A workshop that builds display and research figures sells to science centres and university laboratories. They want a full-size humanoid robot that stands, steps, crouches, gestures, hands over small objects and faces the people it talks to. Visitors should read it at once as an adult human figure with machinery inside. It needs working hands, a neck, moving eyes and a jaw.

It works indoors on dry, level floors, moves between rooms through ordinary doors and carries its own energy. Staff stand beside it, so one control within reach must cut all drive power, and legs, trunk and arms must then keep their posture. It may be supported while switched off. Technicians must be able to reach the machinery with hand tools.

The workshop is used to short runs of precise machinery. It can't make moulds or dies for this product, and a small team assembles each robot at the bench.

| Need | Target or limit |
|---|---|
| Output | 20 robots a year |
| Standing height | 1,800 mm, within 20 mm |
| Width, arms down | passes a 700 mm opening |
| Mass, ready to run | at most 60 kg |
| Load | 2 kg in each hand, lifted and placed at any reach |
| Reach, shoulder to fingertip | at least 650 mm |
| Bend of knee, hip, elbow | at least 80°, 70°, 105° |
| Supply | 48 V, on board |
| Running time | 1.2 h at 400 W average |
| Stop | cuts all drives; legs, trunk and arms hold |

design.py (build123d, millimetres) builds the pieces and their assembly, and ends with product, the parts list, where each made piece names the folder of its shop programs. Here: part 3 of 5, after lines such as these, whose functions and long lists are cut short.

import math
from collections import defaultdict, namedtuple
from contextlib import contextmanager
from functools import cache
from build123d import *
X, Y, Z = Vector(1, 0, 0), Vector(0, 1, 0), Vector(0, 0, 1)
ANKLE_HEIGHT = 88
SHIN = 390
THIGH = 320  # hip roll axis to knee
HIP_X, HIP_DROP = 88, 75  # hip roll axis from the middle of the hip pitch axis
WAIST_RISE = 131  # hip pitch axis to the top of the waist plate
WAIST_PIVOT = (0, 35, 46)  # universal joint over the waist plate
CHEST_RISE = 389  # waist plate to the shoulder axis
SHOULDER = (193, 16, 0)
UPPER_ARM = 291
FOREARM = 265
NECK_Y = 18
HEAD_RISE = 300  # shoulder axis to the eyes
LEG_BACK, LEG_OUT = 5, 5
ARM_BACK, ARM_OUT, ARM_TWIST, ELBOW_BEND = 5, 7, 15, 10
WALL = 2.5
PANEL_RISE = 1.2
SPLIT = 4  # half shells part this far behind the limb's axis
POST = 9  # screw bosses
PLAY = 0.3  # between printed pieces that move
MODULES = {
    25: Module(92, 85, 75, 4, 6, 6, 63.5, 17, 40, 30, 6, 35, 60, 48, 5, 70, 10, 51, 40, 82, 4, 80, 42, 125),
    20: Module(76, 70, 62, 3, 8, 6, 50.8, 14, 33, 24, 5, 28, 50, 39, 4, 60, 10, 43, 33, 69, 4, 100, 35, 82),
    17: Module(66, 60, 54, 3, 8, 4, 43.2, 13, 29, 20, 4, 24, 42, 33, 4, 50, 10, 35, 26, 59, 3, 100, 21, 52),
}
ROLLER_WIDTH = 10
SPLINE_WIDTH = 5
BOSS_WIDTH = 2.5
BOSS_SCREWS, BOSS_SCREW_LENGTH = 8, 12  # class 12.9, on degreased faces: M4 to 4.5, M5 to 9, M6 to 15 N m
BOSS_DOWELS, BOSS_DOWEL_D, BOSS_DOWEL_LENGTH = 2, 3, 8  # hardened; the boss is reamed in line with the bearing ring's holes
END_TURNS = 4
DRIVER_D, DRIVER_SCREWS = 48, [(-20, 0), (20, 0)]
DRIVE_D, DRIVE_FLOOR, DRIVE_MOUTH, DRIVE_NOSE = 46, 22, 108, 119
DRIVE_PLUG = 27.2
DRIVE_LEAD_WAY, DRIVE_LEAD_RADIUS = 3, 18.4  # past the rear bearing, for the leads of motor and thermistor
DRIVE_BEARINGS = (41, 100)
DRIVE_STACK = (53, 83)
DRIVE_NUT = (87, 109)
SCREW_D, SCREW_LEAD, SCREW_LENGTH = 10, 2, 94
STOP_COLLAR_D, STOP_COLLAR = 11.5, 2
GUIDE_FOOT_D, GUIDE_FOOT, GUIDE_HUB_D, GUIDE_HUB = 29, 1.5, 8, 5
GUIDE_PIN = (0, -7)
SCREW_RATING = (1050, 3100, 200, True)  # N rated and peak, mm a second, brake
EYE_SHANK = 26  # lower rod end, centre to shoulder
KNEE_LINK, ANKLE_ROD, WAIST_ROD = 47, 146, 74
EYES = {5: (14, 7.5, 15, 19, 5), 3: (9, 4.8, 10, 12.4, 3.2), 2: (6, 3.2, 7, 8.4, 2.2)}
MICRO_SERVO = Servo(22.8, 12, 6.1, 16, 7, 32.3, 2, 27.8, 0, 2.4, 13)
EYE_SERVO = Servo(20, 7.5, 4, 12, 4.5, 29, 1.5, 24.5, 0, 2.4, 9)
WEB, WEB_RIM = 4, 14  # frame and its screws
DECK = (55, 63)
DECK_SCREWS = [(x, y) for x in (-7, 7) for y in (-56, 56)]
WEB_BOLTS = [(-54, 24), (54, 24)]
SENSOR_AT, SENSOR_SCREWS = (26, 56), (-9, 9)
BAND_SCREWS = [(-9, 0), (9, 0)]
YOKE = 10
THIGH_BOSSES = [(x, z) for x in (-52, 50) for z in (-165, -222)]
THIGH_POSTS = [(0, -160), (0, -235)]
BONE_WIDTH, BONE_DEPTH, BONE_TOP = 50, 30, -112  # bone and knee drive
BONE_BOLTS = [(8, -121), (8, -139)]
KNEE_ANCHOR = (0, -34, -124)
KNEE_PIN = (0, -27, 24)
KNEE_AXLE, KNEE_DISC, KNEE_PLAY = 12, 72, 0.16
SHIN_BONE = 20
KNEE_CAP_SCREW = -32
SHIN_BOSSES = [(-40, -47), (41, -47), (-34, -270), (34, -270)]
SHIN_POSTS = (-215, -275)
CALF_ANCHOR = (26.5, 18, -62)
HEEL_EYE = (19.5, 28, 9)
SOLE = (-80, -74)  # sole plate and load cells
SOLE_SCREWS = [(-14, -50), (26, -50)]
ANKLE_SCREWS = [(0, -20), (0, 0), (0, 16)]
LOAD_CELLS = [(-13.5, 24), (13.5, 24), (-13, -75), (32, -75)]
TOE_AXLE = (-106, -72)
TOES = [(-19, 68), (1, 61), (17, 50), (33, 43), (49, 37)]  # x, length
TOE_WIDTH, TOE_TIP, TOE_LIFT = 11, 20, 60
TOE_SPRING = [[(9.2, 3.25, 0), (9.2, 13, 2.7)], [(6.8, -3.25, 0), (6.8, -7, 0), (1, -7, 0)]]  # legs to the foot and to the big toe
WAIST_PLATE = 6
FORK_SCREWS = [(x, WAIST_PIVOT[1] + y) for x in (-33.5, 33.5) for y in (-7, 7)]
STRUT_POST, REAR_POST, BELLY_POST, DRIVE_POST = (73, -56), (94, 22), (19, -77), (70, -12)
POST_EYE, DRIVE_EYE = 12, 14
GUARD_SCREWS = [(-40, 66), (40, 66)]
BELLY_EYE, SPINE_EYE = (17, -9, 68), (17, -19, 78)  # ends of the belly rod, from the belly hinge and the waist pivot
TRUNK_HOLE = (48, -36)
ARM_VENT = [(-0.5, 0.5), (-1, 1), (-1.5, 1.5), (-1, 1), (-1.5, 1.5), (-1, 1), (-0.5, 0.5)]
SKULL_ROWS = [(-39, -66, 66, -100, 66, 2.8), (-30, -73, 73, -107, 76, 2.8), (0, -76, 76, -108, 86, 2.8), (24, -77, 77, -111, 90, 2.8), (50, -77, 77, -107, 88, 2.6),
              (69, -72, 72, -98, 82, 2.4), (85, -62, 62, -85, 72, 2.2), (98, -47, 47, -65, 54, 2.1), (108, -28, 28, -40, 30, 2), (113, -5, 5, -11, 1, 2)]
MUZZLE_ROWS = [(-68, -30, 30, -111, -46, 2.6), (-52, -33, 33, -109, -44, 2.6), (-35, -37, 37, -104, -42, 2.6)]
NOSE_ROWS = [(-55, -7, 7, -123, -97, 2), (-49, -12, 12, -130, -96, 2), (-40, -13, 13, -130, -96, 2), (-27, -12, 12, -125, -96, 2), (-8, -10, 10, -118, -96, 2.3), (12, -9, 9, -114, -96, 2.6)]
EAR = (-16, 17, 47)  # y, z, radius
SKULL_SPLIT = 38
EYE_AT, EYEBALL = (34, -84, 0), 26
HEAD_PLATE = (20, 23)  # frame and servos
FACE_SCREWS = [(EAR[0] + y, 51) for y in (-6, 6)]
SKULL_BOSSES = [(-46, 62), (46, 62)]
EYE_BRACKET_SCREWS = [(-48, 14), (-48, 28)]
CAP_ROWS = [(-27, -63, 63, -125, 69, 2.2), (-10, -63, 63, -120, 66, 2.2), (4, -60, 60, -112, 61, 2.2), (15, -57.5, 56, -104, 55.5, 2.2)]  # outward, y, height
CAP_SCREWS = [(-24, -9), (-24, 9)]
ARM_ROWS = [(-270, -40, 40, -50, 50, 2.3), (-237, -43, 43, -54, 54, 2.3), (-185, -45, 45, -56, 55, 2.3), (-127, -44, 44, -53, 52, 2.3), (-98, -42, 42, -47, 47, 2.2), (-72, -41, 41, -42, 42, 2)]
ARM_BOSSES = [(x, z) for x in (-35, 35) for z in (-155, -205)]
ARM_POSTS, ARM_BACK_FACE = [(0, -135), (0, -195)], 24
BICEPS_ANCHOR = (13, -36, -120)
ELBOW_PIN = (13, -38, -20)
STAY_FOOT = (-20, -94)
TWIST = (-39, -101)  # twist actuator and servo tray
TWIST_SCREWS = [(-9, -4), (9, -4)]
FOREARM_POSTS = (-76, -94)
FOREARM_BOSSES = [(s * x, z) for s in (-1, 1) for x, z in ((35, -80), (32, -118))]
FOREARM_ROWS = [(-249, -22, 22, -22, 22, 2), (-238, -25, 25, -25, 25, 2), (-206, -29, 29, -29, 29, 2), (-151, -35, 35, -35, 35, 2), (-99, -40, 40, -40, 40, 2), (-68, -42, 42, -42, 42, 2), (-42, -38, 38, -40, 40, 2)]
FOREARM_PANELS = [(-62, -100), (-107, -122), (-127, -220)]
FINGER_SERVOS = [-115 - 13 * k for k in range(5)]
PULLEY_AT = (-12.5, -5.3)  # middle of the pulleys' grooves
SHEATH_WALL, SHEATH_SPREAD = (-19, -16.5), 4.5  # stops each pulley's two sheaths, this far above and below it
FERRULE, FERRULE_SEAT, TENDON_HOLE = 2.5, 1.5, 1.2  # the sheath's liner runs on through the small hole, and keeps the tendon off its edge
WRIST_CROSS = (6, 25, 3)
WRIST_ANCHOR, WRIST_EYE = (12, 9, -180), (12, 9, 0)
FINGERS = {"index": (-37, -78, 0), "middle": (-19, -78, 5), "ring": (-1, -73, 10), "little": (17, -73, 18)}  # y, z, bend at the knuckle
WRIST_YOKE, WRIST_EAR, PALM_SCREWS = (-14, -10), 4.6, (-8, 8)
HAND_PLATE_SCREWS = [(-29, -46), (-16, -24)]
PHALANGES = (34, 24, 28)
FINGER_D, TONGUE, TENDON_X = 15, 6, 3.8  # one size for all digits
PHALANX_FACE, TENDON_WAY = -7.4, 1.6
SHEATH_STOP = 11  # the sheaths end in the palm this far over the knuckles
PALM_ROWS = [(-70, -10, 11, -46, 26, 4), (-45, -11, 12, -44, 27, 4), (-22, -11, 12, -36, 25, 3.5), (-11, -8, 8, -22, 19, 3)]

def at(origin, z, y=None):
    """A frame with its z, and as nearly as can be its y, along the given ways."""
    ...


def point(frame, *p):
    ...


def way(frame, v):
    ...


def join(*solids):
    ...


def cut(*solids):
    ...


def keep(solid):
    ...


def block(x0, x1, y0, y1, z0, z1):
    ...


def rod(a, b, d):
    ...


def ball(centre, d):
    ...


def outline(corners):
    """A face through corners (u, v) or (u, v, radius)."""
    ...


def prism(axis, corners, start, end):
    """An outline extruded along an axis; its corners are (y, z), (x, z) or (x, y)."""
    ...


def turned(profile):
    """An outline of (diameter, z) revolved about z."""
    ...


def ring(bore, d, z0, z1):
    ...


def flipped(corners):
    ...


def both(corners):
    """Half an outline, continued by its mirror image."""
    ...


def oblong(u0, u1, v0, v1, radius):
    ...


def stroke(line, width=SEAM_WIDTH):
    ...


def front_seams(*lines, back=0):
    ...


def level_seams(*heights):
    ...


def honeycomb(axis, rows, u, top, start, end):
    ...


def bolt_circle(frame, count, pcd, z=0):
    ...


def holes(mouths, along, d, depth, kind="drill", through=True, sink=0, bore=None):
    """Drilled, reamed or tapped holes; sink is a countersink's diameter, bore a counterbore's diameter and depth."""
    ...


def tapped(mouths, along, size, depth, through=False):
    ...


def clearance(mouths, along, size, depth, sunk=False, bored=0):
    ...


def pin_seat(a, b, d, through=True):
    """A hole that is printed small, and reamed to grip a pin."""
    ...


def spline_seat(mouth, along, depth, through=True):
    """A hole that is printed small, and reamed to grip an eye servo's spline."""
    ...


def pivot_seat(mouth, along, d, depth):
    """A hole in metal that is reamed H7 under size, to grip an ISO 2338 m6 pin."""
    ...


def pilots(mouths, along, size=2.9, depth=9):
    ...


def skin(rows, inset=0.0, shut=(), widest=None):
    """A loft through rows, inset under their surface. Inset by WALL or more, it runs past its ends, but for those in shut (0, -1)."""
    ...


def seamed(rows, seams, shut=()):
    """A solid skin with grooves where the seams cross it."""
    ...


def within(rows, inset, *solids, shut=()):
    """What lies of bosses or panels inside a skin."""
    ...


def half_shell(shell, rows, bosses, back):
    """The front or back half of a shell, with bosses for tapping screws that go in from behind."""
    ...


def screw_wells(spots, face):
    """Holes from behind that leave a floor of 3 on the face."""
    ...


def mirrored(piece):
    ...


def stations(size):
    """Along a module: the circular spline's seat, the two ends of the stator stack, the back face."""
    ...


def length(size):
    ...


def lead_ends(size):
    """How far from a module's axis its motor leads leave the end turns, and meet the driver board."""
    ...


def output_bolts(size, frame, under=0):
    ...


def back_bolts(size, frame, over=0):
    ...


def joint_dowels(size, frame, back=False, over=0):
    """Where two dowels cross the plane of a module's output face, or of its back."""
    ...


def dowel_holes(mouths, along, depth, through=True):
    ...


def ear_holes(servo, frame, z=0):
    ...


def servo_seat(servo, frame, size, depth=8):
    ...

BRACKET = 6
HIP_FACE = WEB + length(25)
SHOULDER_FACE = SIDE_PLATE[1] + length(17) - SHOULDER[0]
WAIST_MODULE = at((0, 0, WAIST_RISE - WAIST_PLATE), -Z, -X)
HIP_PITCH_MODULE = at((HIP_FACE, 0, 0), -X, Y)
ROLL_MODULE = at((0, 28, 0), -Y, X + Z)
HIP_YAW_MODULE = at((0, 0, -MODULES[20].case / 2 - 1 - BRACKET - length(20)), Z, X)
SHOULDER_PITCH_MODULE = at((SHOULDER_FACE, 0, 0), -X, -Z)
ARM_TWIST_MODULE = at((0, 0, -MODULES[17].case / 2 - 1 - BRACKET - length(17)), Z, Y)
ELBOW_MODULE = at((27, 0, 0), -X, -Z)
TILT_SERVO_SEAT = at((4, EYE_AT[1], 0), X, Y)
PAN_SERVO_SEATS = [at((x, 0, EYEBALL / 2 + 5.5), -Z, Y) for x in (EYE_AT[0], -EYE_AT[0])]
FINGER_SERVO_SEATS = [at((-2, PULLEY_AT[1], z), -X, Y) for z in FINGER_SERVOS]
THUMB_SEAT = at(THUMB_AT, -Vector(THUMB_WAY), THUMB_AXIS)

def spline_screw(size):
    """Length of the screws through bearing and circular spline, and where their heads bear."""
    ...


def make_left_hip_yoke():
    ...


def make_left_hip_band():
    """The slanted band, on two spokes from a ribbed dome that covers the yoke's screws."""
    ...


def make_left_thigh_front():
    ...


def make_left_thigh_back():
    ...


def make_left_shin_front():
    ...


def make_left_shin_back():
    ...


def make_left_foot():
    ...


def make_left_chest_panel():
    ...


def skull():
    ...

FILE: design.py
def make_face():
    socket = [(13, 10, 4), (15, -17, 12), (58, -21, 15), (62, 15, 14)]
    with BuildPart() as face:
        join(skull())
        keep(block(-100, 100, -150, SKULL_SPLIT, -60, 130))
        join(*(skin(MUZZLE_ROWS) - skin([(z + 3, *rest) for z, *rest in MUZZLE_ROWS], WALL) - block(-50, 50, -73, 0, -80, 0)).solids())
        join(skin(NOSE_ROWS))
        join(*[ball((s * 13, -112, -46), 18.6) for s in (-1, 1)])
        cut(*[rod((s * 10, -115, -60), (s * 8, -114, -46), 6) for s in (-1, 1)])
        cut(prism("y", socket, -130, -70), prism("y", flipped(socket), -130, -70))
        for s in (-1, 1):
            orbit = [(s * 17, -17.6), (s * 57, -20.6, 15.5), (s * 60.6, 14, 12.5), (s * 45, 14.2)]
            for under, width, back in ((WALL / 2, 5, -77), (6, 12, -78)):
                join(*within(SKULL_ROWS, under, prism("y", stroke(orbit, width), -130, back), shut=[0, -1]))
            cut(rod((s * EYE_AT[0], -120, 0), (s * EYE_AT[0], -70, 0), EYEBALL + 3))
            brow = prism("y", stroke([(s * 11, 13), (s * 44, 20, 20), (s * 58, 15)], 4), -130, -70)
            join(*[piece - skin(SKULL_ROWS, 1.5, shut=[0, -1]) for piece in within(SKULL_ROWS, -3, brow, shut=[0, -1])])
            cut(*[prism("y", oblong(s * x - 1.6, s * x + 1.6, 24, 36, 1.5), -130, -80) for x in (25, 49)])
            join(*within(SKULL_ROWS, WALL / 2, prism("x", [(-120, 45), (-4, 45), (-4, 57), (-120, 57)], s * HEAD_PLATE[1], s * (HEAD_PLATE[1] + 4)), shut=[0, -1]))
        cut(*[rod((-30, y, z), (30, y, z), 3.4) for y, z in FACE_SCREWS])
        pilots([(x, SKULL_SPLIT, z) for x, z in SKULL_BOSSES], -Y, depth=8)
    return face.part


def make_skull_back():
    with BuildPart() as back:
        join(skull())
        keep(block(-100, 100, SKULL_SPLIT, 150, -60, 130))
        screw_wells(SKULL_BOSSES, SKULL_SPLIT)
    return back.part


def make_temple_plate():
    """A ringed, pierced dish in the skull's side opening."""
    d = 2 * EAR[2] - PLAY
    with BuildPart() as dish:
        join(turned([(0, 0), (d, 0), (d, 9), (d - 6, 9), (d - 8, 2), (76, 2), (75, 6), (69, 6), (68, 2), (30, 2), (28, 9), (20, 9), (19, 6), (0, 6)]))
        with PolarLocations(24.5, 6):
            Hole(6.5)
        with PolarLocations(27, 6, 30):
            join(ring(2.5, 6, 1, 7))
        with Locations(*[(y - EAR[0], z - EAR[1]) for y, z in FACE_SCREWS]):
            Hole(3.2)  # the face's screws come out through these
    return dish.part


def make_potted_board(wide, high):
    with BuildPart() as board:
        with BuildSketch():
            RectangleRounded(wide, high, 1)
        extrude(amount=6)
    return board.part


def make_eye_bracket():
    half, x = HEAD_PLATE[0], TILT_SERVO_SEAT.position.X
    with BuildPart() as bracket:
        join(block(-half, half, -52, -44, 9, 33), prism("x", [(-94, -6), (-60, -6), (-48, 10), (-48, 20), (-62, 6), (-94, 6)], x - 6, x))
        servo_seat(EYE_SERVO, TILT_SERVO_SEAT, 2.2)
        for s in (-1, 1):
            pilots([(s * half, y, z) for y, z in EYE_BRACKET_SCREWS], X * -s)
    return bracket.part


def make_eye_cradle():
    hub, deck = TILT_SERVO_SEAT.position.X + EYE_SERVO.up + 1, PAN_SERVO_SEATS[0].position.Z
    with BuildPart() as cradle:
        join(prism("x", both([(5, -5, 4.9), (5, deck + 5)]), hub, hub + 5), block(-30, 30, -5, 5, deck, deck + 5))
        join(*[block(s * EYE_AT[0] - 6.5, s * EYE_AT[0] + 6.5, -8.5, 21, deck, deck + 5) for s in (-1, 1)])
        for seat in PAN_SERVO_SEATS:
            servo_seat(EYE_SERVO, seat, 2.2)
        spline_seat((hub, 0, 0), X, 5)
    return cradle.part.clean()


def make_eyeball():
    r = EYEBALL / 2
    with BuildPart() as eye:
        Sphere(r)
        cut(rod((0, -r, 0), (0, 0, 0), 8.1), rod((0, 0, 0), (0, r, 0), 4), at((0, 1.6 - r, 0), -Y) * ring(13, 15, -2, 3))
        spline_seat((0, 0, r), -Z, 3.5, through=False)
    return eye.part


def make_camera():
    with BuildPart() as camera:
        join(turned([(0, 0), (8, 0), (8, 12), (5, 12), (4, 11.4), (0, 11.8)]))
    return camera.part


# ---------------------------------------------------------------- Shoulder and upper arm


def make_shoulder_yoke():
    face, r = ROLL_MODULE.position.Y, MODULES[17].output / 2 + 1
    with BuildPart() as yoke:
        join(prism("x", [(-r, -r, r - 0.1), (face + 8, -r), (face + 8, r), (-r, r, r - 0.1)], SHOULDER_FACE, SHOULDER_FACE + 8))
        join(prism("y", [(SHOULDER_FACE, -r), (r, -r, r - 0.1), (r, r, r - 0.1), (SHOULDER_FACE, r)], face, face + 8))
        clearance(output_bolts(17, SHOULDER_PITCH_MODULE, 8), -X, 4, 8, bored=4.2)
        clearance(output_bolts(17, ROLL_MODULE, 8), -Y, 4, 8, bored=4.2)
        holes([(0, face + 8, 0)], -Y, 10, 8)
        holes([(SHOULDER_FACE + 8, 0, 0)], -X, 10, 8)
        dowel_holes(joint_dowels(17, SHOULDER_PITCH_MODULE), X, 8)
        dowel_holes([(p.X, face, s * p.Z) for s in (-1, 1) for p in joint_dowels(17, ROLL_MODULE)], Y, 8)  # a pair for each side of the body
        tapped([(x, face + 8, z) for x, z in CAP_SCREWS], -Y, 3, 8, through=True)
    return yoke.part.clean()


@cache
def make_left_shoulder_cap():
    frame, face = Rot(0, 4, 0) * Plane.YZ.location, ROLL_MODULE.position.Y + 8
    with BuildPart() as cap:
        join(frame * skin(CAP_ROWS, widest=0))
        cut(*[Rot(0, 8, 0) * prism("y", oblong(-25 - z / 14, 11 - z / 14, z, z + 8, 3), -90, 90) for z in range(-48, 40, 16)])  # ribs
        join(frame * skin(CAP_ROWS, 1.2, widest=0))
        cut(frame * skin(CAP_ROWS, 3, widest=0))
        join(*(prism("y", oblong(-29, -18, -15, 15, 4), face, 90) & frame * skin(CAP_ROWS, 2, widest=0)).solids())
        cut(block(-60, 60, -90, 90, -140, -50))
        screw_wells(CAP_SCREWS, face)
    return cap.part


def make_shoulder_cowl():
    """A ringed cup over the front of the roll module."""
    face = ROLL_MODULE.position.Y - length(17) - BRACKET
    with BuildPart() as cowl:
        join(at((0, face, 0), -Y) * turned([(3.4, 0), (67, 0), (67, -5), (76, -5), (76, 3, 4), (64, 4), (63, 2.5), (57, 2.5), (56, 5), (44, 5.5), (43, 3.5), (37, 3.5), (36, 6.5), (7, 7), (6.4, 3), (3.4, 3)]))
        cut(block(-34, 34, face, 0, -50, -7))
    return cowl.part


def make_arm_ring():
    with BuildPart() as band:
        join(turned([(MODULES[17].case + PLAY, -71), (73, -71), (73, -52), (77, -52), (77, -48, 1), (MODULES[17].case + PLAY, -47)]))
        with PolarLocations(36, 18):
            join(block(-1, 1.6, -3.4, 3.4, -70, -52))
    return band.part


def make_left_arm_bone():
    """A T section from the twist module's flange to the elbow's cheek; the biceps struts pass on each side of its rib."""
    top, cheek, (x, y, z), back = ARM_TWIST_MODULE.position.Z, ELBOW_MODULE.position.X, BICEPS_ANCHOR, ARM_BACK_FACE
    elbow, bridge, web = Pos(0, 0, -UPPER_ARM) * ELBOW_MODULE, 52 - UPPER_ARM, back - 8
    with BuildPart() as bone:
        join(prism("x", [(web, bridge), (back, bridge), (back, top), (-20, top), (-20, top - 6), (web, top - 6)], -17, 17))
        join(prism("x", [(back, bridge), (back, z + 2), (web, z + 2), (web, z - 6, 6.5), (y + 12, z - 6, 6.5), (y + 5, z + 5, 4), (y - 5, z + 5, 4), (y - 5, z - 6, 4), (-8, z - 30, 20), (-8, bridge)], -8, 8))
        join(prism("y", [(0, bridge), (cheek, bridge, 8.5), (cheek, bridge - 9), (cheek + 5, bridge - 9), (cheek + 5, bridge + 20, 6), (17, bridge + 35, 9), (17, bridge + 45), (0, bridge + 45)], web, back))
        join(prism("x", [(back, bridge + 5), (web, bridge + 5), (web, bridge, 7), (-22, 18 - UPPER_ARM, 20), (-22, -UPPER_ARM - 22, 21.9), (back, -UPPER_ARM - 22, 21.9)], cheek, cheek + 5))
        clearance(output_bolts(17, ARM_TWIST_MODULE), -Z, 4, 6)
        holes([(0, 0, top)], -Z, 12, 6)
        clearance(output_bolts(17, elbow, 5), -X, 4, 5, sunk=True)
        dowel_holes(joint_dowels(17, ARM_TWIST_MODULE), -Z, 6)
        dowel_holes(joint_dowels(17, elbow), X, 5)
        holes([(8, y, z)], -X, 3, 16, "ream")
        tapped([(u, back, h) for u, h in ARM_POSTS], -Y, 3, 8)
        tapped([(cheek + 5, 0, -UPPER_ARM)], -X, 3, 5, through=True)
    return bone.part.clean()

@cache
def arm_shell():
    arch = [(-40, -272), (-31, -215, 60), (0, -150, 19), (31, -215, 60), (40, -272)]
    with BuildPart() as shell:
        seamed(ARM_ROWS, level_seams(-91, -168, -214) + front_seams(arch) + [block(-60, 60, -14, -12.8, -280, -100)])
        cut(skin(ARM_ROWS, WALL))
    return shell.part


def collar_zone():
    return block(-60, 60, -60, 60, -82, -60) + prism("x", [(-32, -81), (SPLIT - 8, -125), (SPLIT, -146), (SPLIT + 8, -125), (36, -81)], 0, 60)


def collar_half(back):
    with BuildPart() as collar:
        join(skin(ARM_ROWS))
        cut(skin(ARM_ROWS, WALL))
        join(ring(69, 80, -75, -72.5))
        keep(collar_zone())
        keep(block(-60, 60, SPLIT, 60 if back else -60, -160, -60))
    return collar.part


def make_left_arm_front_collar():
    return collar_half(back=False)


def make_left_arm_back_collar():
    return collar_half(back=True)


def arm_half(back):
    half_shell(arm_shell(), ARM_ROWS, ARM_BOSSES, back)
    cut(collar_zone())
    cut(prism("x", [(-70, -205), (-40, -222, 30), (-8, -269, 8), (14, -269, 8), (45, -240, 30), (70, -235), (70, -290), (-70, -290)], -60, 60))


@cache
def make_left_arm_front():
    with BuildPart() as shell:
        arm_half(back=False)
        cut(prism("y", both([(33, -272), (24, -220, 60), (0, -170, 15)]), -90, -15), *honeycomb("y", ARM_VENT, 0, -105, -90, -20))
        cut(prism("x", oblong(-8, -3, -199, -161, 2), 30, 60))  # side vent
    return shell.part


@cache
def make_left_arm_back():
    with BuildPart() as shell:
        arm_half(back=True)
        join(*within(ARM_ROWS, WALL / 2, *[rod((x, ARM_BACK_FACE, z), (x, 90, z), POST + 1) for x, z in ARM_POSTS]))
        screw_wells(ARM_POSTS, ARM_BACK_FACE)
    return shell.part


# ---------------------------------------------------------------- Elbow and forearm

ELBOW_FACE = [(68, 3.5, 1.5), (52, 3.5), (51, 2), (45, 2), (44, 3.5), (36, 3.5), (35, 2), (27, 2), (26, 3.5), (0, 3.5)]


def make_elbow_disc():
    with BuildPart() as disc:
        join(turned([(0, 0), (62, 0), (62, -4.5), (68, -4.5), *ELBOW_FACE]))
        cut(block(-24.5, 24.5, 0, 40, -5, 0))
        clearance([(0, 0, 3.5)], -Z, 3, 3.5, sunk=True)
    return disc.part


def make_elbow_cover():
    with BuildPart() as cover:
        join(turned([(0, 0), (68, 0), *ELBOW_FACE]))
        clearance(bolt_circle(Pos(), 4, MODULES[17].back_pcd, 3.5), -Z, 3, 3.5, sunk=True)
    return cover.part


def make_forearm_bone():
    """A slit ring that clamps the elbow module, with a seat for the twist actuator between two legs."""
    r, (_, y, z) = MODULES[17].case / 2, ELBOW_PIN
    with BuildPart() as bone:
        with BuildSketch(Plane.YZ):
            Circle(r + 3.5)
            add(outline([(-24, -100, 3), (-16, -100), (-16, TWIST[0], 1.5), (16, TWIST[0], 1.5), (16, -100), (23, -100), (23, -30, 4), (44, -14, 2), (44, 10, 2), (20, 10),
                         (-30, 0), (y - 7, z + 2, 4), (y - 2, z - 7, 4), (-24, -32, 4)]))
            Circle(r, mode=Mode.SUBTRACT)
            with Locations((r + 6, 0)):
                Rectangle(16, 3, mode=Mode.SUBTRACT)
        extrude(amount=5, both=True)
        holes([(5, y, z), (5, *STAY_FOOT)], -X, 3, 10, "ream")
        clearance([(0, 40, 10)], -Z, 4, 8.5)
        tapped([(0, 40, -1.5)], -Z, 4, 9)
        tapped([(0, 23, h) for h in FOREARM_POSTS], -Y, 3, 7, through=True)
        for s, face in ((-1, -24), (1, 23)):
            clearance([(0, face, h) for h in (-54, -66)], Y * -s, 3, abs(face) - 16, bored=abs(face) - 20)
    return bone.part


def make_forearm_stay():
    long = math.dist(ELBOW_PIN[1:], STAY_FOOT)
    with BuildPart() as stay:
        with BuildSketch():
            with Locations((0, long / 2)):
                Rectangle(5, long)
            with Locations((0, 0), (0, long)):
                Circle(3.9)
                Circle(1.6, mode=Mode.SUBTRACT)
        extrude(amount=3)
    return stay.part


def make_twist_case():
    with BuildPart() as case:
        join(prism("z", oblong(-14, 14, -16, 16, 9), TWIST[1] + 3, TWIST[0] - 2))
        cut(ring(0, 25.1, TWIST[1], TWIST[1] + 13))
        for s in (-1, 1):
            tapped([(0, s * 16, h) for h in (-54, -66)], Y * -s, 3, 5)
    return case.part


def make_twist_output():
    with BuildPart() as flange:
        join(turned([(0, 0), (27, 0), (27, 2.9), (25, 2.9), (25, 13), (0, 13)]))
        tapped([(x, y, 0) for x, y in TWIST_SCREWS], Z, 3, 7)
    return flange.part


def make_left_forearm_tray():
    """Carries the finger servos, the stops of their sheaths and the wrist cylinders, and ends in the wrist's fork."""
    (x, y, z), gap, top, end = WRIST_ANCHOR, WRIST_CROSS[0] / 2 + 0.1, TWIST[1], -FOREARM - 4.5
    face, window = y - EYES[2][2] / 2, MICRO_SERVO.length / 2 + PLAY
    with BuildPart() as tray:
        with BuildSketch(Plane.YZ.offset(-2)):
            add(outline([(-4.5, -204), (face, -204), (face, -200, 10), (19, -176, 4), (19, top - 5), (12, top), (-12, top), (-19, top - 5), (-19, -176, 4), (-4.5, -200, 10)]))
            add(outline(oblong(-window, window, FINGER_SERVOS[-1] - 6.8, FINGER_SERVOS[0] + 6.8, 2.1)), mode=Mode.SUBTRACT)
        extrude(amount=5)
        join(prism("x", [(-4.5, end, 4.4), (4.5, end, 4.4), (face, -204), (face, z + 5), (-4.5, z + 5)], -5.2, 5.2))
        join(block(-x - 4, x + 4, -9, 9, top - 4, top), block(-x - 4, x + 4, -1, face, z - 3.5, z + 5))
        join(block(-x - 4, -2, *SHEATH_WALL, FINGER_SERVOS[-1] - SHEATH_SPREAD - 3, FINGER_SERVOS[0] + SHEATH_SPREAD + 3))
        stops = [(PULLEY_AT[0], SHEATH_WALL[0], h + s * SHEATH_SPREAD) for h in FINGER_SERVOS for s in (-1, 1)]
        holes(stops, Y, TENDON_HOLE, SHEATH_WALL[1] - SHEATH_WALL[0], bore=(FERRULE, FERRULE_SEAT))
        cut(prism("y", oblong(-gap, gap, end - 10, 8 - FOREARM, gap - 0.01), -6, 6))
        pivot_seat((-5.2, 0, -FOREARM), X, WRIST_CROSS[2], 10.4)
        tapped([p for seat in FINGER_SERVO_SEATS for p in ear_holes(MICRO_SERVO, seat)], X, 2, 5, through=True)
        clearance([(u, v, top) for u, v in TWIST_SCREWS], -Z, 3, 4)
        clearance([(s * x, face, z) for s in (-1, 1)], -Y, 2, face + 1)
    return tray.part.clean()


@cache
def forearm_shell():
    with BuildPart() as shell:
        seamed(FOREARM_ROWS, level_seams(-104, -237))
        join(*within(FOREARM_ROWS, -PANEL_RISE, *[prism("x", oblong(-5, 3, foot, top, 3.5), s * 10, s * 60) for top, foot in FOREARM_PANELS for s in (-1, 1)]))
        cut(skin(FOREARM_ROWS, WALL))
        cut(prism("y", both([(27, -92, 26), (38, -38)]), -60, -2))
    return shell.part


def make_forearm_half(back):
    with BuildPart() as shell:
        half_shell(forearm_shell(), FOREARM_ROWS, FOREARM_BOSSES, back)
        if back:
            join(*within(FOREARM_ROWS, WALL / 2, *[rod((0, 23, z), (0, 60, z), POST + 1) for z in FOREARM_POSTS]))
            screw_wells([(0, z) for z in FOREARM_POSTS], 23)
    return shell.part


# ---------------------------------------------------------------- Hand: a digit hangs along -z, hinges about y and closes towards -x


def knuckle_room(frame, side=-1):
    """The fork in which a phalanx swings."""
    r, half = FINGER_D / 2, TONGUE / 2 + PLAY
    cut(frame * prism("y", [(-14, r + 0.5), (r + 4, r + 0.5), (r + 4, -14), (-14, -14)], -half, half))
    pin_seat(point(frame, 0, side * 8.5, 0), point(frame, 0, side * -8.5, 0), 3)


def make_phalanx(number):
    long, r = PHALANGES[number - 1], FINGER_D / 2
    with BuildPart() as phalanx:
        if number == 3:
            join(turned([(0, PHALANX_FACE), (13, PHALANX_FACE), (14, -12), (13, -16), (12, -16.5), (14, -18), (13, -long, 6), (0, -long)]))
            cut(rod((-r, 0, -13.8), (r, 0, -13.8), 2.6))  # the tendons are drawn tight and knotted here
        else:
            join(turned([(0, PHALANX_FACE), (FINGER_D - 1, PHALANX_FACE), (FINGER_D, -9), (FINGER_D, 8.5 - long), (12, 5 - long), (0, 5 - long)]), rod((0, -7, -long), (0, 7, -long), 13.6))
            knuckle_room(Pos(0, 0, -long))
        join(prism("y", both([(5.5, -9), (5.5, 5.5, 5.4)]), -TONGUE / 2, TONGUE / 2))
        cut(rod((0, -r, 0), (0, r, 0), 3 + PLAY), *[rod((x, 0, 8), (x, 0, -15 if number == 3 else -long), TENDON_WAY) for x in (-TENDON_X, TENDON_X)])  # pin and tendon ways
        cut(block(-r, -TENDON_X, -TENDON_WAY / 2, TENDON_WAY / 2, PHALANX_FACE, r))  # the closing tendon lifts out of this slot as the joint bends
    return phalanx.part


def make_wrist_yoke():
    gap, x, (foot, floor) = WRIST_CROSS[1] / 2, WRIST_EYE[0], WRIST_YOKE
    with BuildPart() as yoke:
        join(prism("y", both([(6, foot), (6, 4.5, 4.4)]), -gap - WRIST_EAR, gap), prism("y", both([(6, foot), (x + 4, -3, 3), (x + 4, 4.5, 3)]), gap, gap + WRIST_EAR))
        cut(block(-7, 7, -gap, gap, floor, 5))
        pivot_seat((0, gap + WRIST_EAR, 0), -Y, WRIST_CROSS[2], 2 * (gap + WRIST_EAR))
        clearance([(s * x, gap + WRIST_EAR, 0) for s in (-1, 1)], -Y, 2, WRIST_EAR)
        clearance([(0, y, floor) for y in PALM_SCREWS], -Z, 3, floor - foot)
    return yoke.part.clean()


def sheath_seat(x, top):
    """Over a knuckle: the seat of a sheath's ferrule, and the tendon's way on from it."""
    return Pos(x, 0, 0) * turned([(0, 6), (TENDON_HOLE, 6), (TENDON_HOLE, SHEATH_STOP), (FERRULE + PLAY, SHEATH_STOP), (FERRULE + PLAY, top), (0, top)])


@cache
def make_left_palm():
    gap, foot = WRIST_CROSS[1] / 2, WRIST_YOKE[0]
    knuckles = [Pos(0, v, z) for v, z, _ in FINGERS.values()]
    with BuildPart() as palm:
        join(skin(PALM_ROWS))
        cut(*[place * block(-20, 20, -9.5, 12, -20, 9) for place in knuckles])
        for place in [*knuckles, THUMB_SEAT]:
            join(place * prism("y", both([(6.8, -6.8, 6.7), (6.8, 15)]), -7, 7))
        for place in [*knuckles, THUMB_SEAT]:
            knuckle_room(place, 1 if place.position.Y > -10 else -1)
        cut(THUMB_SEAT * (rod((0, -8, 0), (0, 8, 0), 60) - rod((0, -9, 0), (0, 9, 0), 14) - block(-7, 40, -9, 9, 0, 40) - block(-40, 40, -9, 9, 8, 40)))
        cut(prism("x", [(-8, -8), (-30, -36), (-39, -60), (20, -56), (18, -25), (8, -8)], -6, 6), block(0, 20, -24, 14, -54, -30))  # tendon room and its hatch
        cut(*[place * sheath_seat(u, -50 - place.position.Z) for place in knuckles for u in (-TENDON_X, TENDON_X)], block(10.5, 20, -60, 40, -80, 0))
        cut(*[THUMB_SEAT * sheath_seat(u, 24) for u in (-TENDON_X, TENDON_X)])
        join(*[block(-7, 7, y - 4, y + 4, foot - 12, foot + 1) for y in PALM_SCREWS])
        cut(block(-20, 20, -gap - WRIST_EAR - PLAY, gap + WRIST_EAR + PLAY, foot, 0), block(-20, -3, -3.5, 3.5, -25, 0))  # the yoke's seat and the tendons' way in
        pilots([(0, y, foot) for y in PALM_SCREWS], -Z, depth=10)
        pilots([(10.5, y, z) for y, z in HAND_PLATE_SCREWS], -X, 2.2, 5.5)
    return palm.part


@cache
def make_left_hand_plate():
    with BuildPart() as plate:
        join(prism("x", [(-28, -16, 4), (-40, -72, 3), (22, -68, 3), (22, -18, 6)], 10.5, 13))
        join(prism("x", [(8, -28, 1), (-6, -60, 2), (16, -66, 2), (19, -30, 1)], 13, 14.5), *[rod((11, v, z + 10), (15, v, z + 10), 7) for v, z, _ in FINGERS.values()])
        holes([(13, y, z) for y, z in HAND_PLATE_SCREWS], -X, 2.6, 2.5, bore=(4.8, 0.5))
    return plate.part


# ---------------------------------------------------------------- Right-hand pieces


def make_right_hip_yoke():
    return mirrored(make_left_hip_yoke())


def make_right_hip_band():
    return mirrored(make_left_hip_band())


def make_right_thigh_front():
    return mirrored(make_left_thigh_front())


def make_right_thigh_back():
    return mirrored(make_left_thigh_back())


def make_right_shin_front():
    return mirrored(make_left_shin_front())


def make_right_shin_back():
    return mirrored(make_left_shin_back())


def make_right_foot():
    return mirrored(make_left_foot())


def make_right_chest_panel():
    return mirrored(make_left_chest_panel())


def make_right_shoulder_cap():
    return mirrored(make_left_shoulder_cap())


def make_right_arm_bone():
    return mirrored(make_left_arm_bone())


def make_right_arm_front_collar():
    return mirrored(make_left_arm_front_collar())


def make_right_arm_back_collar():
    return mirrored(make_left_arm_back_collar())


def make_right_arm_front():
    return mirrored(make_left_arm_front())


def make_right_arm_back():
    return mirrored(make_left_arm_back())


def make_right_forearm_tray():
    return mirrored(make_left_forearm_tray())


def make_right_palm():
    return mirrored(make_left_palm())


def make_right_hand_plate():
    return mirrored(make_left_hand_plate())


# ---------------------------------------------------------------- Putting it together

PLACES, BODIES = defaultdict(list), defaultdict(list, pelvis=[])
JOINS, JOINTS, LOOPS, COUPLES, DRIVES, STOPS, SPRINGS, CABLES, TOOLS, ORDER = ([] for _ in range(10))
SIDE, BENCH, PLUGS = [1], [ORDER], {}


def sides():
    """Runs what follows for the left side, then mirrored for the right."""
    for sign in (1, -1):
        SIDE.append(sign)
        yield sign
        SIDE.pop()


def named(name):
    return name.format("left" if SIDE[-1] > 0 else "right")


def world(v):
    return [round(v.X * SIDE[-1], 5), round(v.Y, 5), round(v.Z, 5)]


def spin(v):
    return world(v * SIDE[-1])


def place(piece, body, frame, even="x"):
    """One copy. On the right it is mirrored, across the plane of its own that even names."""
    piece = named(piece)
    piece = piece[0].upper() + piece[1:]
    if SIDE[-1] < 0:
        origin, x, z = (Vector(-v.X, v.Y, v.Z) for v in (frame.position, way(frame, X), way(frame, Z)))
        frame = Plane(origin, x_dir=-x if even == "x" else x, z_dir=-z if even == "z" else z).location
    PLACES[piece].append(frame)
    BODIES[named(body)].append(copy := f"{piece}-{len(PLACES[piece])}")
    return copy


def step(names, come, aside=None):
    """A step of the order; aside is how far they come along that way, and the way they come from before."""
    entry = {"path": [world(come.normalized() * aside[0]), world(aside[1] * 300)]} if aside else {"from": world(come.normalized()), "travel": 400}
    BENCH[-1].append({"put": list(names), **(entry if BENCH[-1] else {})})
    return names


def put(piece, body, frame, come=Z, even="x", aside=None, **joined):
    """A copy that comes from a way of its own frame; joined is press=, glue= or clamp= the copy that takes it."""
    copy = place(piece, body, frame, even)
    step([copy], way(frame, come), aside)
    JOINS.extend([copy, other, how] for how, other in joined.items())
    return copy


@contextmanager
def group(name, come):
    BENCH.append([])
    yield
    steps = BENCH.pop()
    BENCH[-1].append({"group": named(name), "steps": steps})
    step(["@" + named(name)], come)


def screws(piece, body, frame, heads, come, aside=None):
    come = way(frame, come)
    return step([place(piece, body, at(point(frame, p), come)) for p in heads], come, aside)


def bolt(screw, nut, body, frame, head, come, grip, aside=None):
    screws(screw, body, frame, [head], come)
    screws(nut, body, frame, [Vector(head) - come * grip], -come, aside)


def pin(d, long, body, frame, middle, come, into, kind="Dowel"):
    return put(f"{kind} pin {d}x{long}", body, frame * at(Vector(middle) - come * (long / 2), come), press=into)


def dowels(size, body, frame, into, back=False):
    """Two dowels across a module's output joint, or across that at its back, driven in from outside."""
    for middle in joint_dowels(size, Pos(), back, -0.5):
        pin(BOSS_DOWEL_D, BOSS_DOWEL_LENGTH, body, frame, middle, Z if back else -Z, into, "Hardened dowel")


def hinge(name, on, moves, frame, axis, span=None, **more):
    JOINTS.append({"name": named(name), "type": "hinge", "on": named(on), "moves": named(moves), "at": world(frame.position), "axis": spin(way(frame, axis)), **({"range": list(span)} if span else {}), **more})


def swivel(name, on, moves, centre, axis):
    JOINTS.append({"name": named(name), "type": "ball", "on": named(on), "moves": named(moves), "at": world(centre), "axis": spin(axis), "range": {"tilt": [-35, 35], "lean": [-35, 35], "turn": [-90, 90]}})


def slide(name, on, moves, frame, span):
    JOINTS.append({"name": named(name), "type": "slide", "on": named(on), "moves": named(moves), "at": world(frame.position), "axis": world(way(frame, Z)), "range": [round(v, 1) for v in span]})


def loop(first, second, centre, axis=None):
    LOOPS.append({"between": [named(first), named(second)], "at": world(centre), **({"axis": spin(axis)} if axis else {"type": "ball"})})


def drive(joint, by, rated, peak, speed, brake=False, shared=None):
    DRIVES.append({"joint": named(joint), "by": list(by), "rated": rated, "peak": peak, "speed": speed, "brake": brake, **({"with": named(shared)} if shared else {})})


def linked_drive(levers, motors, rated, peak, speed, brake=False):
    """Axes that rods move together: each joint with its lever; each rod's force in N and speed in mm a second."""
    for (joint, lever), by in zip(levers.items(), motors):
        torques = [round(len(motors) * force * lever / 1000, 1) for force in (rated, peak)]
        drive(joint, by, *torques, round(math.degrees(speed / lever)), brake, next((other for other in levers if other != joint), None))


def bearing(kind, case, rotor, frame, come):
    return step([place(f"Bearing {kind} outer ring", case, frame), place(f"Bearing {kind} inner ring", rotor, frame)], way(frame, come))


def module(name, size, case, frame, out, out_frame, speed, sense=-1):
    """Builds a rotary joint module; sense is -1 where the joint moves its output, 1 where it moves its case."""
    m, (seat, front, back, _), rotor = MODULES[size], stations(size), name + " rotor"
    along, level = way(frame, Z), lambda z: frame * Pos(0, 0, z)
    housing = put(f"Module housing {size}", case, frame)
    outer, front_inner = bearing("6701", case, rotor, level(seat + 1.5), Z)
    JOINS.append([outer, housing, "press"])
    stator = put(f"Stator {size}", case, level(front), glue=housing)
    with group(name + " rotor", along):
        shaft = put(f"Rotor shaft {size}", rotor, frame, press=front_inner)
        magnets = put(f"Rotor {size}", rotor, level(front - 1), glue=shaft)
        put("Joint brake disc", rotor, level(back + 1.5), glue=shaft)
    generator = put(f"Wave generator {size}", rotor, level(seat - SPLINE_WIDTH), -Z, glue=shaft)
    with group(name + " bearing plate", along):
        plate = put(f"Bearing plate {size}", case, level(back + 8), glue=housing)
        put("Joint brake coil", case, level(back + 3.2), -Z, glue=plate)
        outer, inner = bearing("6701", case, rotor, level(back + 3.5), -Z)
        JOINS.extend([[outer, plate, "press"], [inner, shaft, "press"]])
    put("Motor encoder ring", rotor, level(back + 10.3), glue=shaft)
    put("Joint driver board", case, level(back + 10))
    screws("Cap screw M2x6", case, frame, [(x, y, back + 13.2) for x, y in DRIVER_SCREWS], Z)
    cable(PHASE, BLACK_CABLE, on(case, level(back), *[(0, -r, z) for r, z in zip(lead_ends(size), (END_TURNS, 12))]))
    put(f"Circular spline {size}", case, level(seat - SPLINE_WIDTH), -Z)
    with group(name + " output", -along):
        race, hub = step([place(f"Crossed roller outer ring {size}", case, frame), place(f"Crossed roller inner ring {size}", out, out_frame)], along)
        put(f"Lip seal {size}", case, level(1), -Z, press=race)
        cup = put(f"Flexspline {size}", out, out_frame * Pos(0, 0, ROLLER_WIDTH))
        boss_face = ROLLER_WIDTH + BOSS_WIDTH
        for middle in bolt_circle(Pos(), BOSS_DOWELS, m.dowel_pcd, boss_face - BOSS_DOWEL_LENGTH / 2):
            dowel = pin(BOSS_DOWEL_D, BOSS_DOWEL_LENGTH, out, out_frame, middle, Z, hub, "Hardened dowel")
            JOINS.append([dowel, cup, "press"])
        screws(f"Cap screw M{m.boss_screw}x{BOSS_SCREW_LENGTH}", out, out_frame, bolt_circle(Pos(), BOSS_SCREWS, m.boss_pcd, boss_face), Z)
        tube = put(f"Cable tube {size}", out, out_frame, glue=hub)
    long, head = spline_screw(size)
    screws(f"Cap screw M{m.spline_screw}x{long}", case, frame, bolt_circle(Pos(), m.spline_count, m.spline_pcd, head), -Z)
    put("Output encoder ring", out, out_frame * Pos(0, 0, back + 14), glue=tube)
    joint = next(j for j in JOINTS if j["name"] == named(name))
    JOINTS.append({"name": named(rotor), "type": "hinge", "on": named(case), "moves": named(rotor), "at": world(level(front).position), "axis": joint["axis"]})
    COUPLES.append({"follows": named(rotor), "drive": named(name), "ratio": sense * m.ratio, "between": [generator, cup], "unit": True})
    drive(name, (stator, magnets), m.rated, m.peak, speed, brake=True)
    return housing


def screw_drive(name, upper, top, lower, foot, axis, push_rod, reach, foot_axis=None):
    """Builds a ball screw drive between two points; reach runs from the screw's end to the foot."""
    case, rotor, ram, span = name + " case", name + " rotor", name + " ram", (foot - top).length
    frame = at(top, foot - top, (foot - top).cross(axis))
    along, level, tip = way(frame, Z), lambda z: frame * Pos(0, 0, z), span - reach - SCREW_LENGTH
    plug = PLUGS[named(name)] = frame * Rot(0, 0, {"Knee link": -90, "Ankle rod": 0, "Waist rod": 90}[push_rod])
    housing = put("Drive housing", case, plug)
    floor = plug * Pos(0, 0, DRIVE_FLOOR)
    pin(3, 10, case, floor, (*GUIDE_PIN, GUIDE_FOOT - 5), -Z, housing)
    with group(name + " guide", along):
        guide_foot = put("Guide foot", case, floor, glue=housing)
        put("Guide bar", case, floor, glue=guide_foot)
    step([place("Upper rod end", case, frame), place("Upper rod end ball", upper, at(top, axis))], -along)
    put("Screw driver board", case, floor * Pos(0, 0, GUIDE_FOOT), glue=guide_foot)
    with group(name + " rotor", along):
        sleeve = put("Drive rotor sleeve", rotor, frame)
        magnets = put("Drive rotor", rotor, level(DRIVE_STACK[0]), -Z, glue=sleeve)
        outer, inner = bearing("7804", case, rotor, level(DRIVE_BEARINGS[0]), -Z)
        JOINS.extend([[outer, housing, "press"], [inner, sleeve, "press"]])
        step([disc := place("Drive brake disc", rotor, level(38.2)), coil := place("Drive brake coil", case, level(31))], -along)
        JOINS.extend([[disc, sleeve, "glue"], [coil, housing, "glue"]])
        put("Drive encoder ring", rotor, level(28.5), -Z, glue=sleeve)
        with group(name + " screw", along):
            nut, screw = step([place("Ball nut", rotor, level(DRIVE_NUT[0])), place("Ball screw", ram, level(span - reach))], along)
            put("Guide bush", ram, level(tip), -Z, press=screw)
        JOINS.append([nut, sleeve, "glue"])
    stator = put("Drive stator", case, level(DRIVE_STACK[0]), glue=housing)
    cable(LEAD, BLACK_CABLE, on(case, plug, (0, 17.5, DRIVE_STACK[0] - END_TURNS), (0, DRIVE_LEAD_RADIUS, DRIVE_BEARINGS[0] + 4), (0, DRIVE_LEAD_RADIUS, DRIVE_PLUG + 3), (0, 12.5, DRIVE_FLOOR + GUIDE_FOOT + 4.5)))
    outer, inner = bearing("7805", case, rotor, level(DRIVE_BEARINGS[1]), Z)
    JOINS.append([inner, sleeve, "press"])
    put("Drive cap", case, frame, press=outer)
    put(push_rod, ram, level(span - reach))
    if push_rod == "Knee link":
        screws("Cap screw M5x16", ram, frame, [(0, 0, span - reach + 8)], Z)
    else:
        step([place("Lower rod end", ram, level(span) * Rot(180, 0, 0)), place("Lower rod end ball", lower, at(foot, foot_axis))], along)
    swivel(name + " eye", upper, case, top, axis)
    slide(name, case, ram, level(DRIVE_NOSE - 5), (DRIVE_FLOOR + GUIDE_HUB + STOP_COLLAR - tip, DRIVE_NUT[0] - tip))
    JOINTS.append({"name": named(rotor), "type": "hinge", "on": named(case), "moves": named(rotor), "at": world(level(DRIVE_STACK[1]).position), "axis": world(along)})
    COUPLES.append({"follows": named(rotor), "drive": named(name), "ratio": -360 / SCREW_LEAD, "between": [nut, screw], "unit": True})
    loop(ram, lower, foot, axis if push_rod == "Knee link" else None)
    return stator, magnets


def strut(name, kind, bore, first, foot, second, top, axis, come, stroke, top_axis=None):
    """A gas spring or small cylinder between two rod ends; stroke is its length closed and open."""
    frame, span = at(foot, top - foot, (top - foot).cross(axis)), (top - foot).length
    parts = step([place(f"{kind} barrel", name + " barrel", frame), place(f"{kind} rod", name + " rod", frame * Pos(0, 0, span) * Rot(180, 0, 0)),
                  place(f"{kind} ball", first, at(foot, axis)), place(f"{kind} ball", second, at(top, top_axis or axis))], come)
    swivel(name + " eye", first, name + " barrel", foot, axis)
    slide(name, name + " barrel", name + " rod", frame * Pos(0, 0, 0.75 * stroke[0]), (stroke[0] - span, stroke[1] - span))
    loop(name + " rod", second, top)
    return parts[:2]


def gas_spring(name, first, foot, second, top, axis, come, top_axis=None):
    strut(name, "Gas spring", 3, first, foot, second, top, axis, come, (118, 206), top_axis)


def link_rod(name, piece, first, foot, second, top, come):
    frame = at(foot, top - foot, (top - foot).cross(X))
    with group(name, come):
        put(piece, name, frame * Pos(0, 0, 10))
        for end, body, centre in ((frame, first, foot), (frame * Pos(0, 0, (top - foot).length) * Rot(180, 0, 0), second, top)):
            step([place("Small rod end", name, end), place("Small rod end ball", body, at(centre, X))], way(end, -Z))
    swivel(name, first, name, foot, X)
    loop(name, second, top)


def servo(kind, size, case, frame, out, out_frame, screw, come=Z):
    parts = step([place(f"{kind} case", case, frame), place(f"{kind} output", out, out_frame)], way(frame, come))
    screws(screw, case, frame, ear_holes(size, Pos(), size.ear * (come.Z > 0)), come)
    return parts


def universal(kind, body, frame, come):
    return put(f"{kind} cross", body, frame, come)


# Frames of the links, on the left side
PELVIS = Pos(0, 0, ANKLE_HEIGHT + (HIP_DROP + (THIGH + SHIN) * math.cos(math.radians(LEG_OUT))) * math.cos(math.radians(LEG_BACK)))
HIP_YOKE = PELVIS * Rot(LEG_BACK, 0, 0)
HIP = HIP_YOKE * Pos(HIP_X, 0, -HIP_DROP) * Rot(0, -LEG_OUT, 0)
KNEE = HIP * Pos(0, 0, -THIGH)
ANKLE = KNEE * Pos(0, 0, -SHIN) * Rot(-LEG_BACK, 0, 0)
FOOT = ANKLE * Rot(0, LEG_OUT, 0)
WAIST = PELVIS * Pos(0, 0, WAIST_RISE)
CHEST = WAIST * Pos(0, 0, CHEST_RISE)
NECK = CHEST * Pos(0, NECK_Y, 0)
HEAD = CHEST * Pos(0, 0, HEAD_RISE)
EYE_CRADLE = HEAD * Pos(0, EYE_AT[1], 0)
SHOULDER_YOKE = CHEST * Pos(SHOULDER) * Rot(ARM_BACK, 0, 0)
SHOULDER_LINK = SHOULDER_YOKE * Rot(0, -ARM_OUT, 0)
ARM = SHOULDER_LINK * Rot(0, 0, -ARM_TWIST)
ELBOW = ARM * Pos(0, 0, -UPPER_ARM) * Rot(-ELBOW_BEND, 0, 0)
WRIST = ELBOW * Pos(0, 0, -FOREARM)
HAND = WRIST * Rot(0, 4, 0)


def build_pelvis():
    put("Pelvis deck", "pelvis", PELVIS)
    hinge("waist yaw", "pelvis", "waist", PELVIS * WAIST_MODULE, -Z, (-45, 45))
    with group("waist module", Z):
        module("waist yaw", 25, "pelvis", PELVIS * WAIST_MODULE, "waist", PELVIS * WAIST_MODULE, 115)
    screws("Countersunk screw M4x16", "pelvis", PELVIS, back_bolts(25, WAIST_MODULE, 8), -Z)
    dowels(25, "pelvis", PELVIS * WAIST_MODULE, "Pelvis deck-1", back=True)
    with group("hip pitch pair", -Z):
        for _ in sides():
            hinge("{} hip pitch", "pelvis", "{} hip yoke", PELVIS * HIP_PITCH_MODULE, Z, (LEG_BACK - 30, LEG_BACK + 80))
            with group("{} hip pitch module", X):
                module("{} hip pitch", 25, "pelvis", PELVIS * HIP_PITCH_MODULE, "{} hip yoke", HIP_YOKE * HIP_PITCH_MODULE, 420)
                web = put("Hip web", "pelvis", PELVIS, -X, even="y")
                screws("Countersunk screw M4x12", "pelvis", PELVIS, back_bolts(25, HIP_PITCH_MODULE, WEB), -X)
                dowels(25, "pelvis", PELVIS * HIP_PITCH_MODULE, web, back=True)
        for y, z in WEB_BOLTS:
            bolt("Cap screw M5x35", "Lock nut M5", "pelvis", PELVIS, (WEB_RIM, y, z), X, 2 * WEB_RIM)
    screws("Cap screw M6x20", "pelvis", PELVIS, [(x, y, DECK[1]) for x, y in DECK_SCREWS], Z)
    put("Inertial sensor", "pelvis", PELVIS * Pos(*SENSOR_AT, DECK[1]))
    screws("Cap screw M3x8", "pelvis", PELVIS, [(SENSOR_AT[0] + x, SENSOR_AT[1], DECK[1] + 3) for x in SENSOR_SCREWS], Z)


def build_leg():
    roll = HIP_YOKE * Pos(HIP_X, 0, -HIP_DROP) * ROLL_MODULE * Rot(0, 0, 15)
    put("{} hip yoke", "{} hip yoke", HIP_YOKE, X)
    screws("Cap screw M5x16", "{} hip yoke", HIP_YOKE, output_bolts(25, HIP_PITCH_MODULE, YOKE - 2), X)
    put("{} hip band", "{} hip yoke", HIP_YOKE, X, aside=(2, way(HIP_YOKE, (0.35, 0, -0.94))))
    screws("Cap screw M3x12", "{} hip yoke", HIP_YOKE, [(HIP_FACE + YOKE + 3, y, z) for y, z in BAND_SCREWS], X)
    hinge("{} hip roll", "{} hip yoke", "{} hip", HIP * ROLL_MODULE, Z, (-20 - LEG_OUT, 30 - LEG_OUT))
    hinge("{} hip yaw", "{} hip", "{} thigh", HIP * HIP_YAW_MODULE, Z, (-15, 30))
    with group("{} leg", way(HIP, -Y)):
        module("{} hip yaw", 20, "{} hip", HIP * HIP_YAW_MODULE, "{} thigh", HIP * HIP_YAW_MODULE, 315)
        put("Hip bracket", "{} hip", HIP)
        screws("Countersunk screw M4x12", "{} hip", HIP, back_bolts(20, HIP_YAW_MODULE, BRACKET), Z)
        with group("{} hip roll module", way(HIP, Y)):
            module("{} hip roll", 20, "{} hip", HIP * ROLL_MODULE, "{} hip yoke", roll, 390, sense=1)
        screws("Countersunk screw M4x12", "{} hip", HIP, back_bolts(20, ROLL_MODULE, BRACKET), -Y)
        build_thigh_and_shin()
        build_foot()
        close_limb("shin", "{} shin", KNEE, SHIN_BOSSES, [], 0)
    screws("Cap screw M4x16", "{} hip yoke", roll, output_bolts(20, Pos(), YOKE - 2), -Z)
    close_limb("thigh", "{} thigh", HIP, THIGH_BOSSES, THIGH_POSTS, BONE_DEPTH / 2)


def build_thigh_and_shin():
    across, half = way(HIP, X), BONE_WIDTH / 2
    put("Thigh cap", "{} thigh", HIP, -Z)
    screws("Cap screw M4x12", "{} thigh", HIP, output_bolts(20, HIP_YAW_MODULE, 3.8), -Z)
    thigh = put("Thigh bone", "{} thigh", HIP, -Z)
    for y, z in BONE_BOLTS:
        bolt("Cap screw M5x70", "Lock nut M5", "{} thigh", HIP, (half + 6, y, z), X, BONE_WIDTH + 12)
    hinge("{} knee", "{} thigh", "{} shin", KNEE, X, (0, 90))
    with group("{} shin", way(KNEE, -Z)):
        shin = put("Shin bone", "{} shin", KNEE)
        outer, inner = bearing("NKI12", "{} shin", "{} thigh", KNEE * at((-SHIN_BONE / 2, 0, 0), X), Z)
        JOINS.append([outer, shin, "glue"])
        put("Knee pin bush", "{} shin", KNEE * at(Vector(KNEE_PIN) - X * 4, X), press=shin)
    for s in (-1, 1):
        put("Knee spacer", "{} thigh", KNEE * at((s * (SHIN_BONE + KNEE_PLAY) / 2, 0, 0), X * s), Y)
    axle = put("Knee axle", "{} thigh", KNEE * at((0, 0, 0), X), press=thigh)
    JOINS.append([inner, axle, "press"])
    with group("{} knee drive", way(HIP, -Y)):
        motor = screw_drive("{} knee drive", "{} thigh", point(HIP, KNEE_ANCHOR), "{} shin", point(KNEE, KNEE_PIN), across, "Knee link", KNEE_LINK)
    linked_drive({"{} knee": -KNEE_PIN[1]}, [motor], *SCREW_RATING)
    screws("Cap screw M5x30", "{} thigh", HIP, [(16, *KNEE_ANCHOR[1:])], X)
    pin(6, 22, "{} knee drive ram", KNEE, KNEE_PIN, X, f"Knee link-{len(PLACES['Knee link'])}")
    put("Knee cap", "{} shin", KNEE, -Y)
    screws("Cap screw M3x8", "{} shin", KNEE, [(0, -30, KNEE_CAP_SCREW)], -Y)
    for s in (-1, 1):
        put("Knee disc", "{} thigh", KNEE * at((s * half, 0, 0), X * s, Z))
        screws("Cap screw M4x12", "{} thigh", KNEE, [(s * (half + 5), 0, 0)], X * s)
    put("{} shin front", "{} shin", KNEE, -Y)
    screws("Tapping screw 2.9x19", "{} shin", KNEE, [(0, -18, z) for z in SHIN_POSTS], Y)

def build_foot():
    toes, (x, y, z), motors = FOOT * Pos(0, *TOE_AXLE), HEEL_EYE, []
    hinge("{} ankle pitch", "{} shin", "{} ankle", ANKLE, -X, (-20 - LEG_BACK, 45 - LEG_BACK))
    hinge("{} ankle roll", "{} ankle", "{} foot", FOOT, Y, (-20 - LEG_OUT, 20 - LEG_OUT))
    hinge("{} toes", "{} foot", "{} toes", toes * Pos(TOES[2][0], 0, 0), -X, (0, TOE_LIFT))
    universal("Ankle", "{} ankle", ANKLE, -Z)
    pin(6, 20, "{} shin", ANKLE, (0, 0, 0), X, f"Shin bone-{len(PLACES['Shin bone'])}")
    ankle = put("Ankle block", "{} foot", FOOT, -Z)
    put("Load cell amplifier", "{} foot", FOOT * Pos(0, 0, -56), X, glue=ankle)
    for s in (-1, 1):
        pin(6, 18, "{} foot", FOOT, (0, s * 22, 0), Y * s, ankle)
    for s, which in ((1, "outer"), (-1, "inner")):
        put("Calf spacer", "{} shin", KNEE * at((s * SHIN_BONE / 2, *CALF_ANCHOR[1:]), X * s))
        with group(f"{{}} {which} calf drive", way(FOOT, Y)):
            top, heel = point(KNEE, s * CALF_ANCHOR[0], *CALF_ANCHOR[1:]), point(FOOT, s * x, y, z)
            motors.append(screw_drive(f"{{}} {which} calf drive", "{} shin", top, "{} foot", heel, way(KNEE, X), "Ankle rod", ANKLE_ROD + EYE_SHANK, way(FOOT, X)))
        screws("Cap screw M5x25", "{} foot", FOOT, [(s * (x + EYES[5][2] / 2), y, z)], X * s)
    linked_drive({"{} ankle pitch": y, "{} ankle roll": x}, motors, *SCREW_RATING)
    grip = 2 * CALF_ANCHOR[0] + EYES[5][2]
    bolt("Cap screw M5x80", "Lock nut M5", "{} shin", KNEE, (grip / 2, *CALF_ANCHOR[1:]), X, grip)
    with group("{} foot", way(FOOT, -Z)):
        foot = put("{} foot", "{} foot", FOOT)
        roots = [put(f"Toe {k}", "{} toes", toes * Pos(u, 0, 0), -Z) for k, (u, _) in enumerate(TOES[1:], 2)]
        with group("{} big toe", way(FOOT, -Z)):
            roots.insert(0, put("Toe 1", "{} toes", toes * Pos(TOES[0][0], 0, 0)))
            spring = put("{} toe spring", "{} foot", toes * Pos(TOES[0][0], 0, 0), X)
        axle = pin(5, 90, "{} toes", toes, (14, 0, 0), X, roots[0], "Knurled")
        JOINS.extend([root, axle, "press"] for root in roots[1:])
        for root, (u, long) in zip(roots, TOES):
            put("Big toe tip" if root == roots[0] else "Toe tip", "{} toes", toes * Pos(u, TOE_TIP - long, -6), -Y, glue=root)
        put("Sole plate", "{} foot", FOOT * Pos(0, 0, sum(SOLE) / 2), -Z, even="z")
        screws("Tapping screw 2.9x13", "{} foot", FOOT, [(u, v, SOLE[0]) for u, v in SOLE_SCREWS], -Z)
        step([place("Load cell", "{} foot", FOOT * Pos(u, v, SOLE[0])) for u, v in LOAD_CELLS], way(FOOT, -Z))
    screws("Cap screw M5x16", "{} foot", FOOT, [(u, v, SOLE[0]) for u, v in ANKLE_SCREWS], -Z)
    STOPS.extend({"joint": named("{} toes"), "at": end, "between": [roots[0], foot]} for end in (0, TOE_LIFT))
    SPRINGS.append({"copy": spring, **{end: [named(body), world(point(toes * Pos(TOES[0][0], 0, 0), leg[-1]))] for end, body, leg in zip(("from", "to"), ("{} foot", "{} toes"), TOE_SPRING)}})


def build_waist():
    pivot = WAIST * Pos(WAIST_PIVOT)
    with group("waist plate", Z):
        plate = put("Waist plate", "waist", WAIST)
        for _ in sides():
            put("Cable bush 12", "waist", WAIST * Pos(*TRUNK_HOLE, 0), press=plate)
            for x, y in (STRUT_POST, BELLY_POST, REAR_POST):
                put("Strut post", "waist", WAIST * Pos(x, y, 0))
                screws("Countersunk screw M4x12", "waist", WAIST, [(x, y, -WAIST_PLATE)], -Z)
            put("Drive post", "waist", WAIST * Pos(*DRIVE_POST, 0))
            screws("Countersunk screw M5x16", "waist", WAIST, [(DRIVE_POST[0], DRIVE_POST[1] + y, -WAIST_PLATE) for y in (-9, 9)], -Z)
    screws("Countersunk screw M5x12", "waist", PELVIS, output_bolts(25, WAIST_MODULE, WAIST_PLATE), Z)
    fork = put("Waist fork", "waist", pivot)
    screws("Cap screw M5x16", "waist", WAIST, [(x, y, 10) for x, y in FORK_SCREWS], Z)
    hinge("waist pitch", "waist", "waist cross", pivot, X, (-15, 30))
    hinge("waist roll", "waist cross", "chest", pivot, Y, (-15, 15))
    universal("Waist", "waist cross", pivot, Z)
    pin(10, 45, "waist", pivot, (0, 0, 0), X, fork)
    spine = put("Spine", "chest", pivot)
    for s in (-1, 1):
        pin(10, 20, "chest", pivot, (0, s * 24, 0), Y * s, spine)
    put("Lumbar guard", "waist", WAIST, Y)
    screws("Cap screw M3x8", "waist", WAIST, [(x, y, 3) for x, y in GUARD_SCREWS], Z)
    belly = WAIST * Pos(0, BELLY_POST[1], POST_EYE)
    hinge("belly", "waist", "belly", belly, X)
    put("Belly strip", "belly", belly)
    JOINS.append([pin(3, 50, "waist", belly, (0, 0, 0), X, "Strut post-2"), "Strut post-5", "press"])
    link_rod("belly rod", "Belly rod", "belly", point(belly, BELLY_EYE), "chest", point(pivot, SPINE_EYE), X)
    screws("Tapping screw 2.9x19", "belly", belly, [Vector(BELLY_EYE) + X * 5], X)
    screws("Cap screw M3x16", "chest", pivot, [Vector(SPINE_EYE) + X * 5], X)
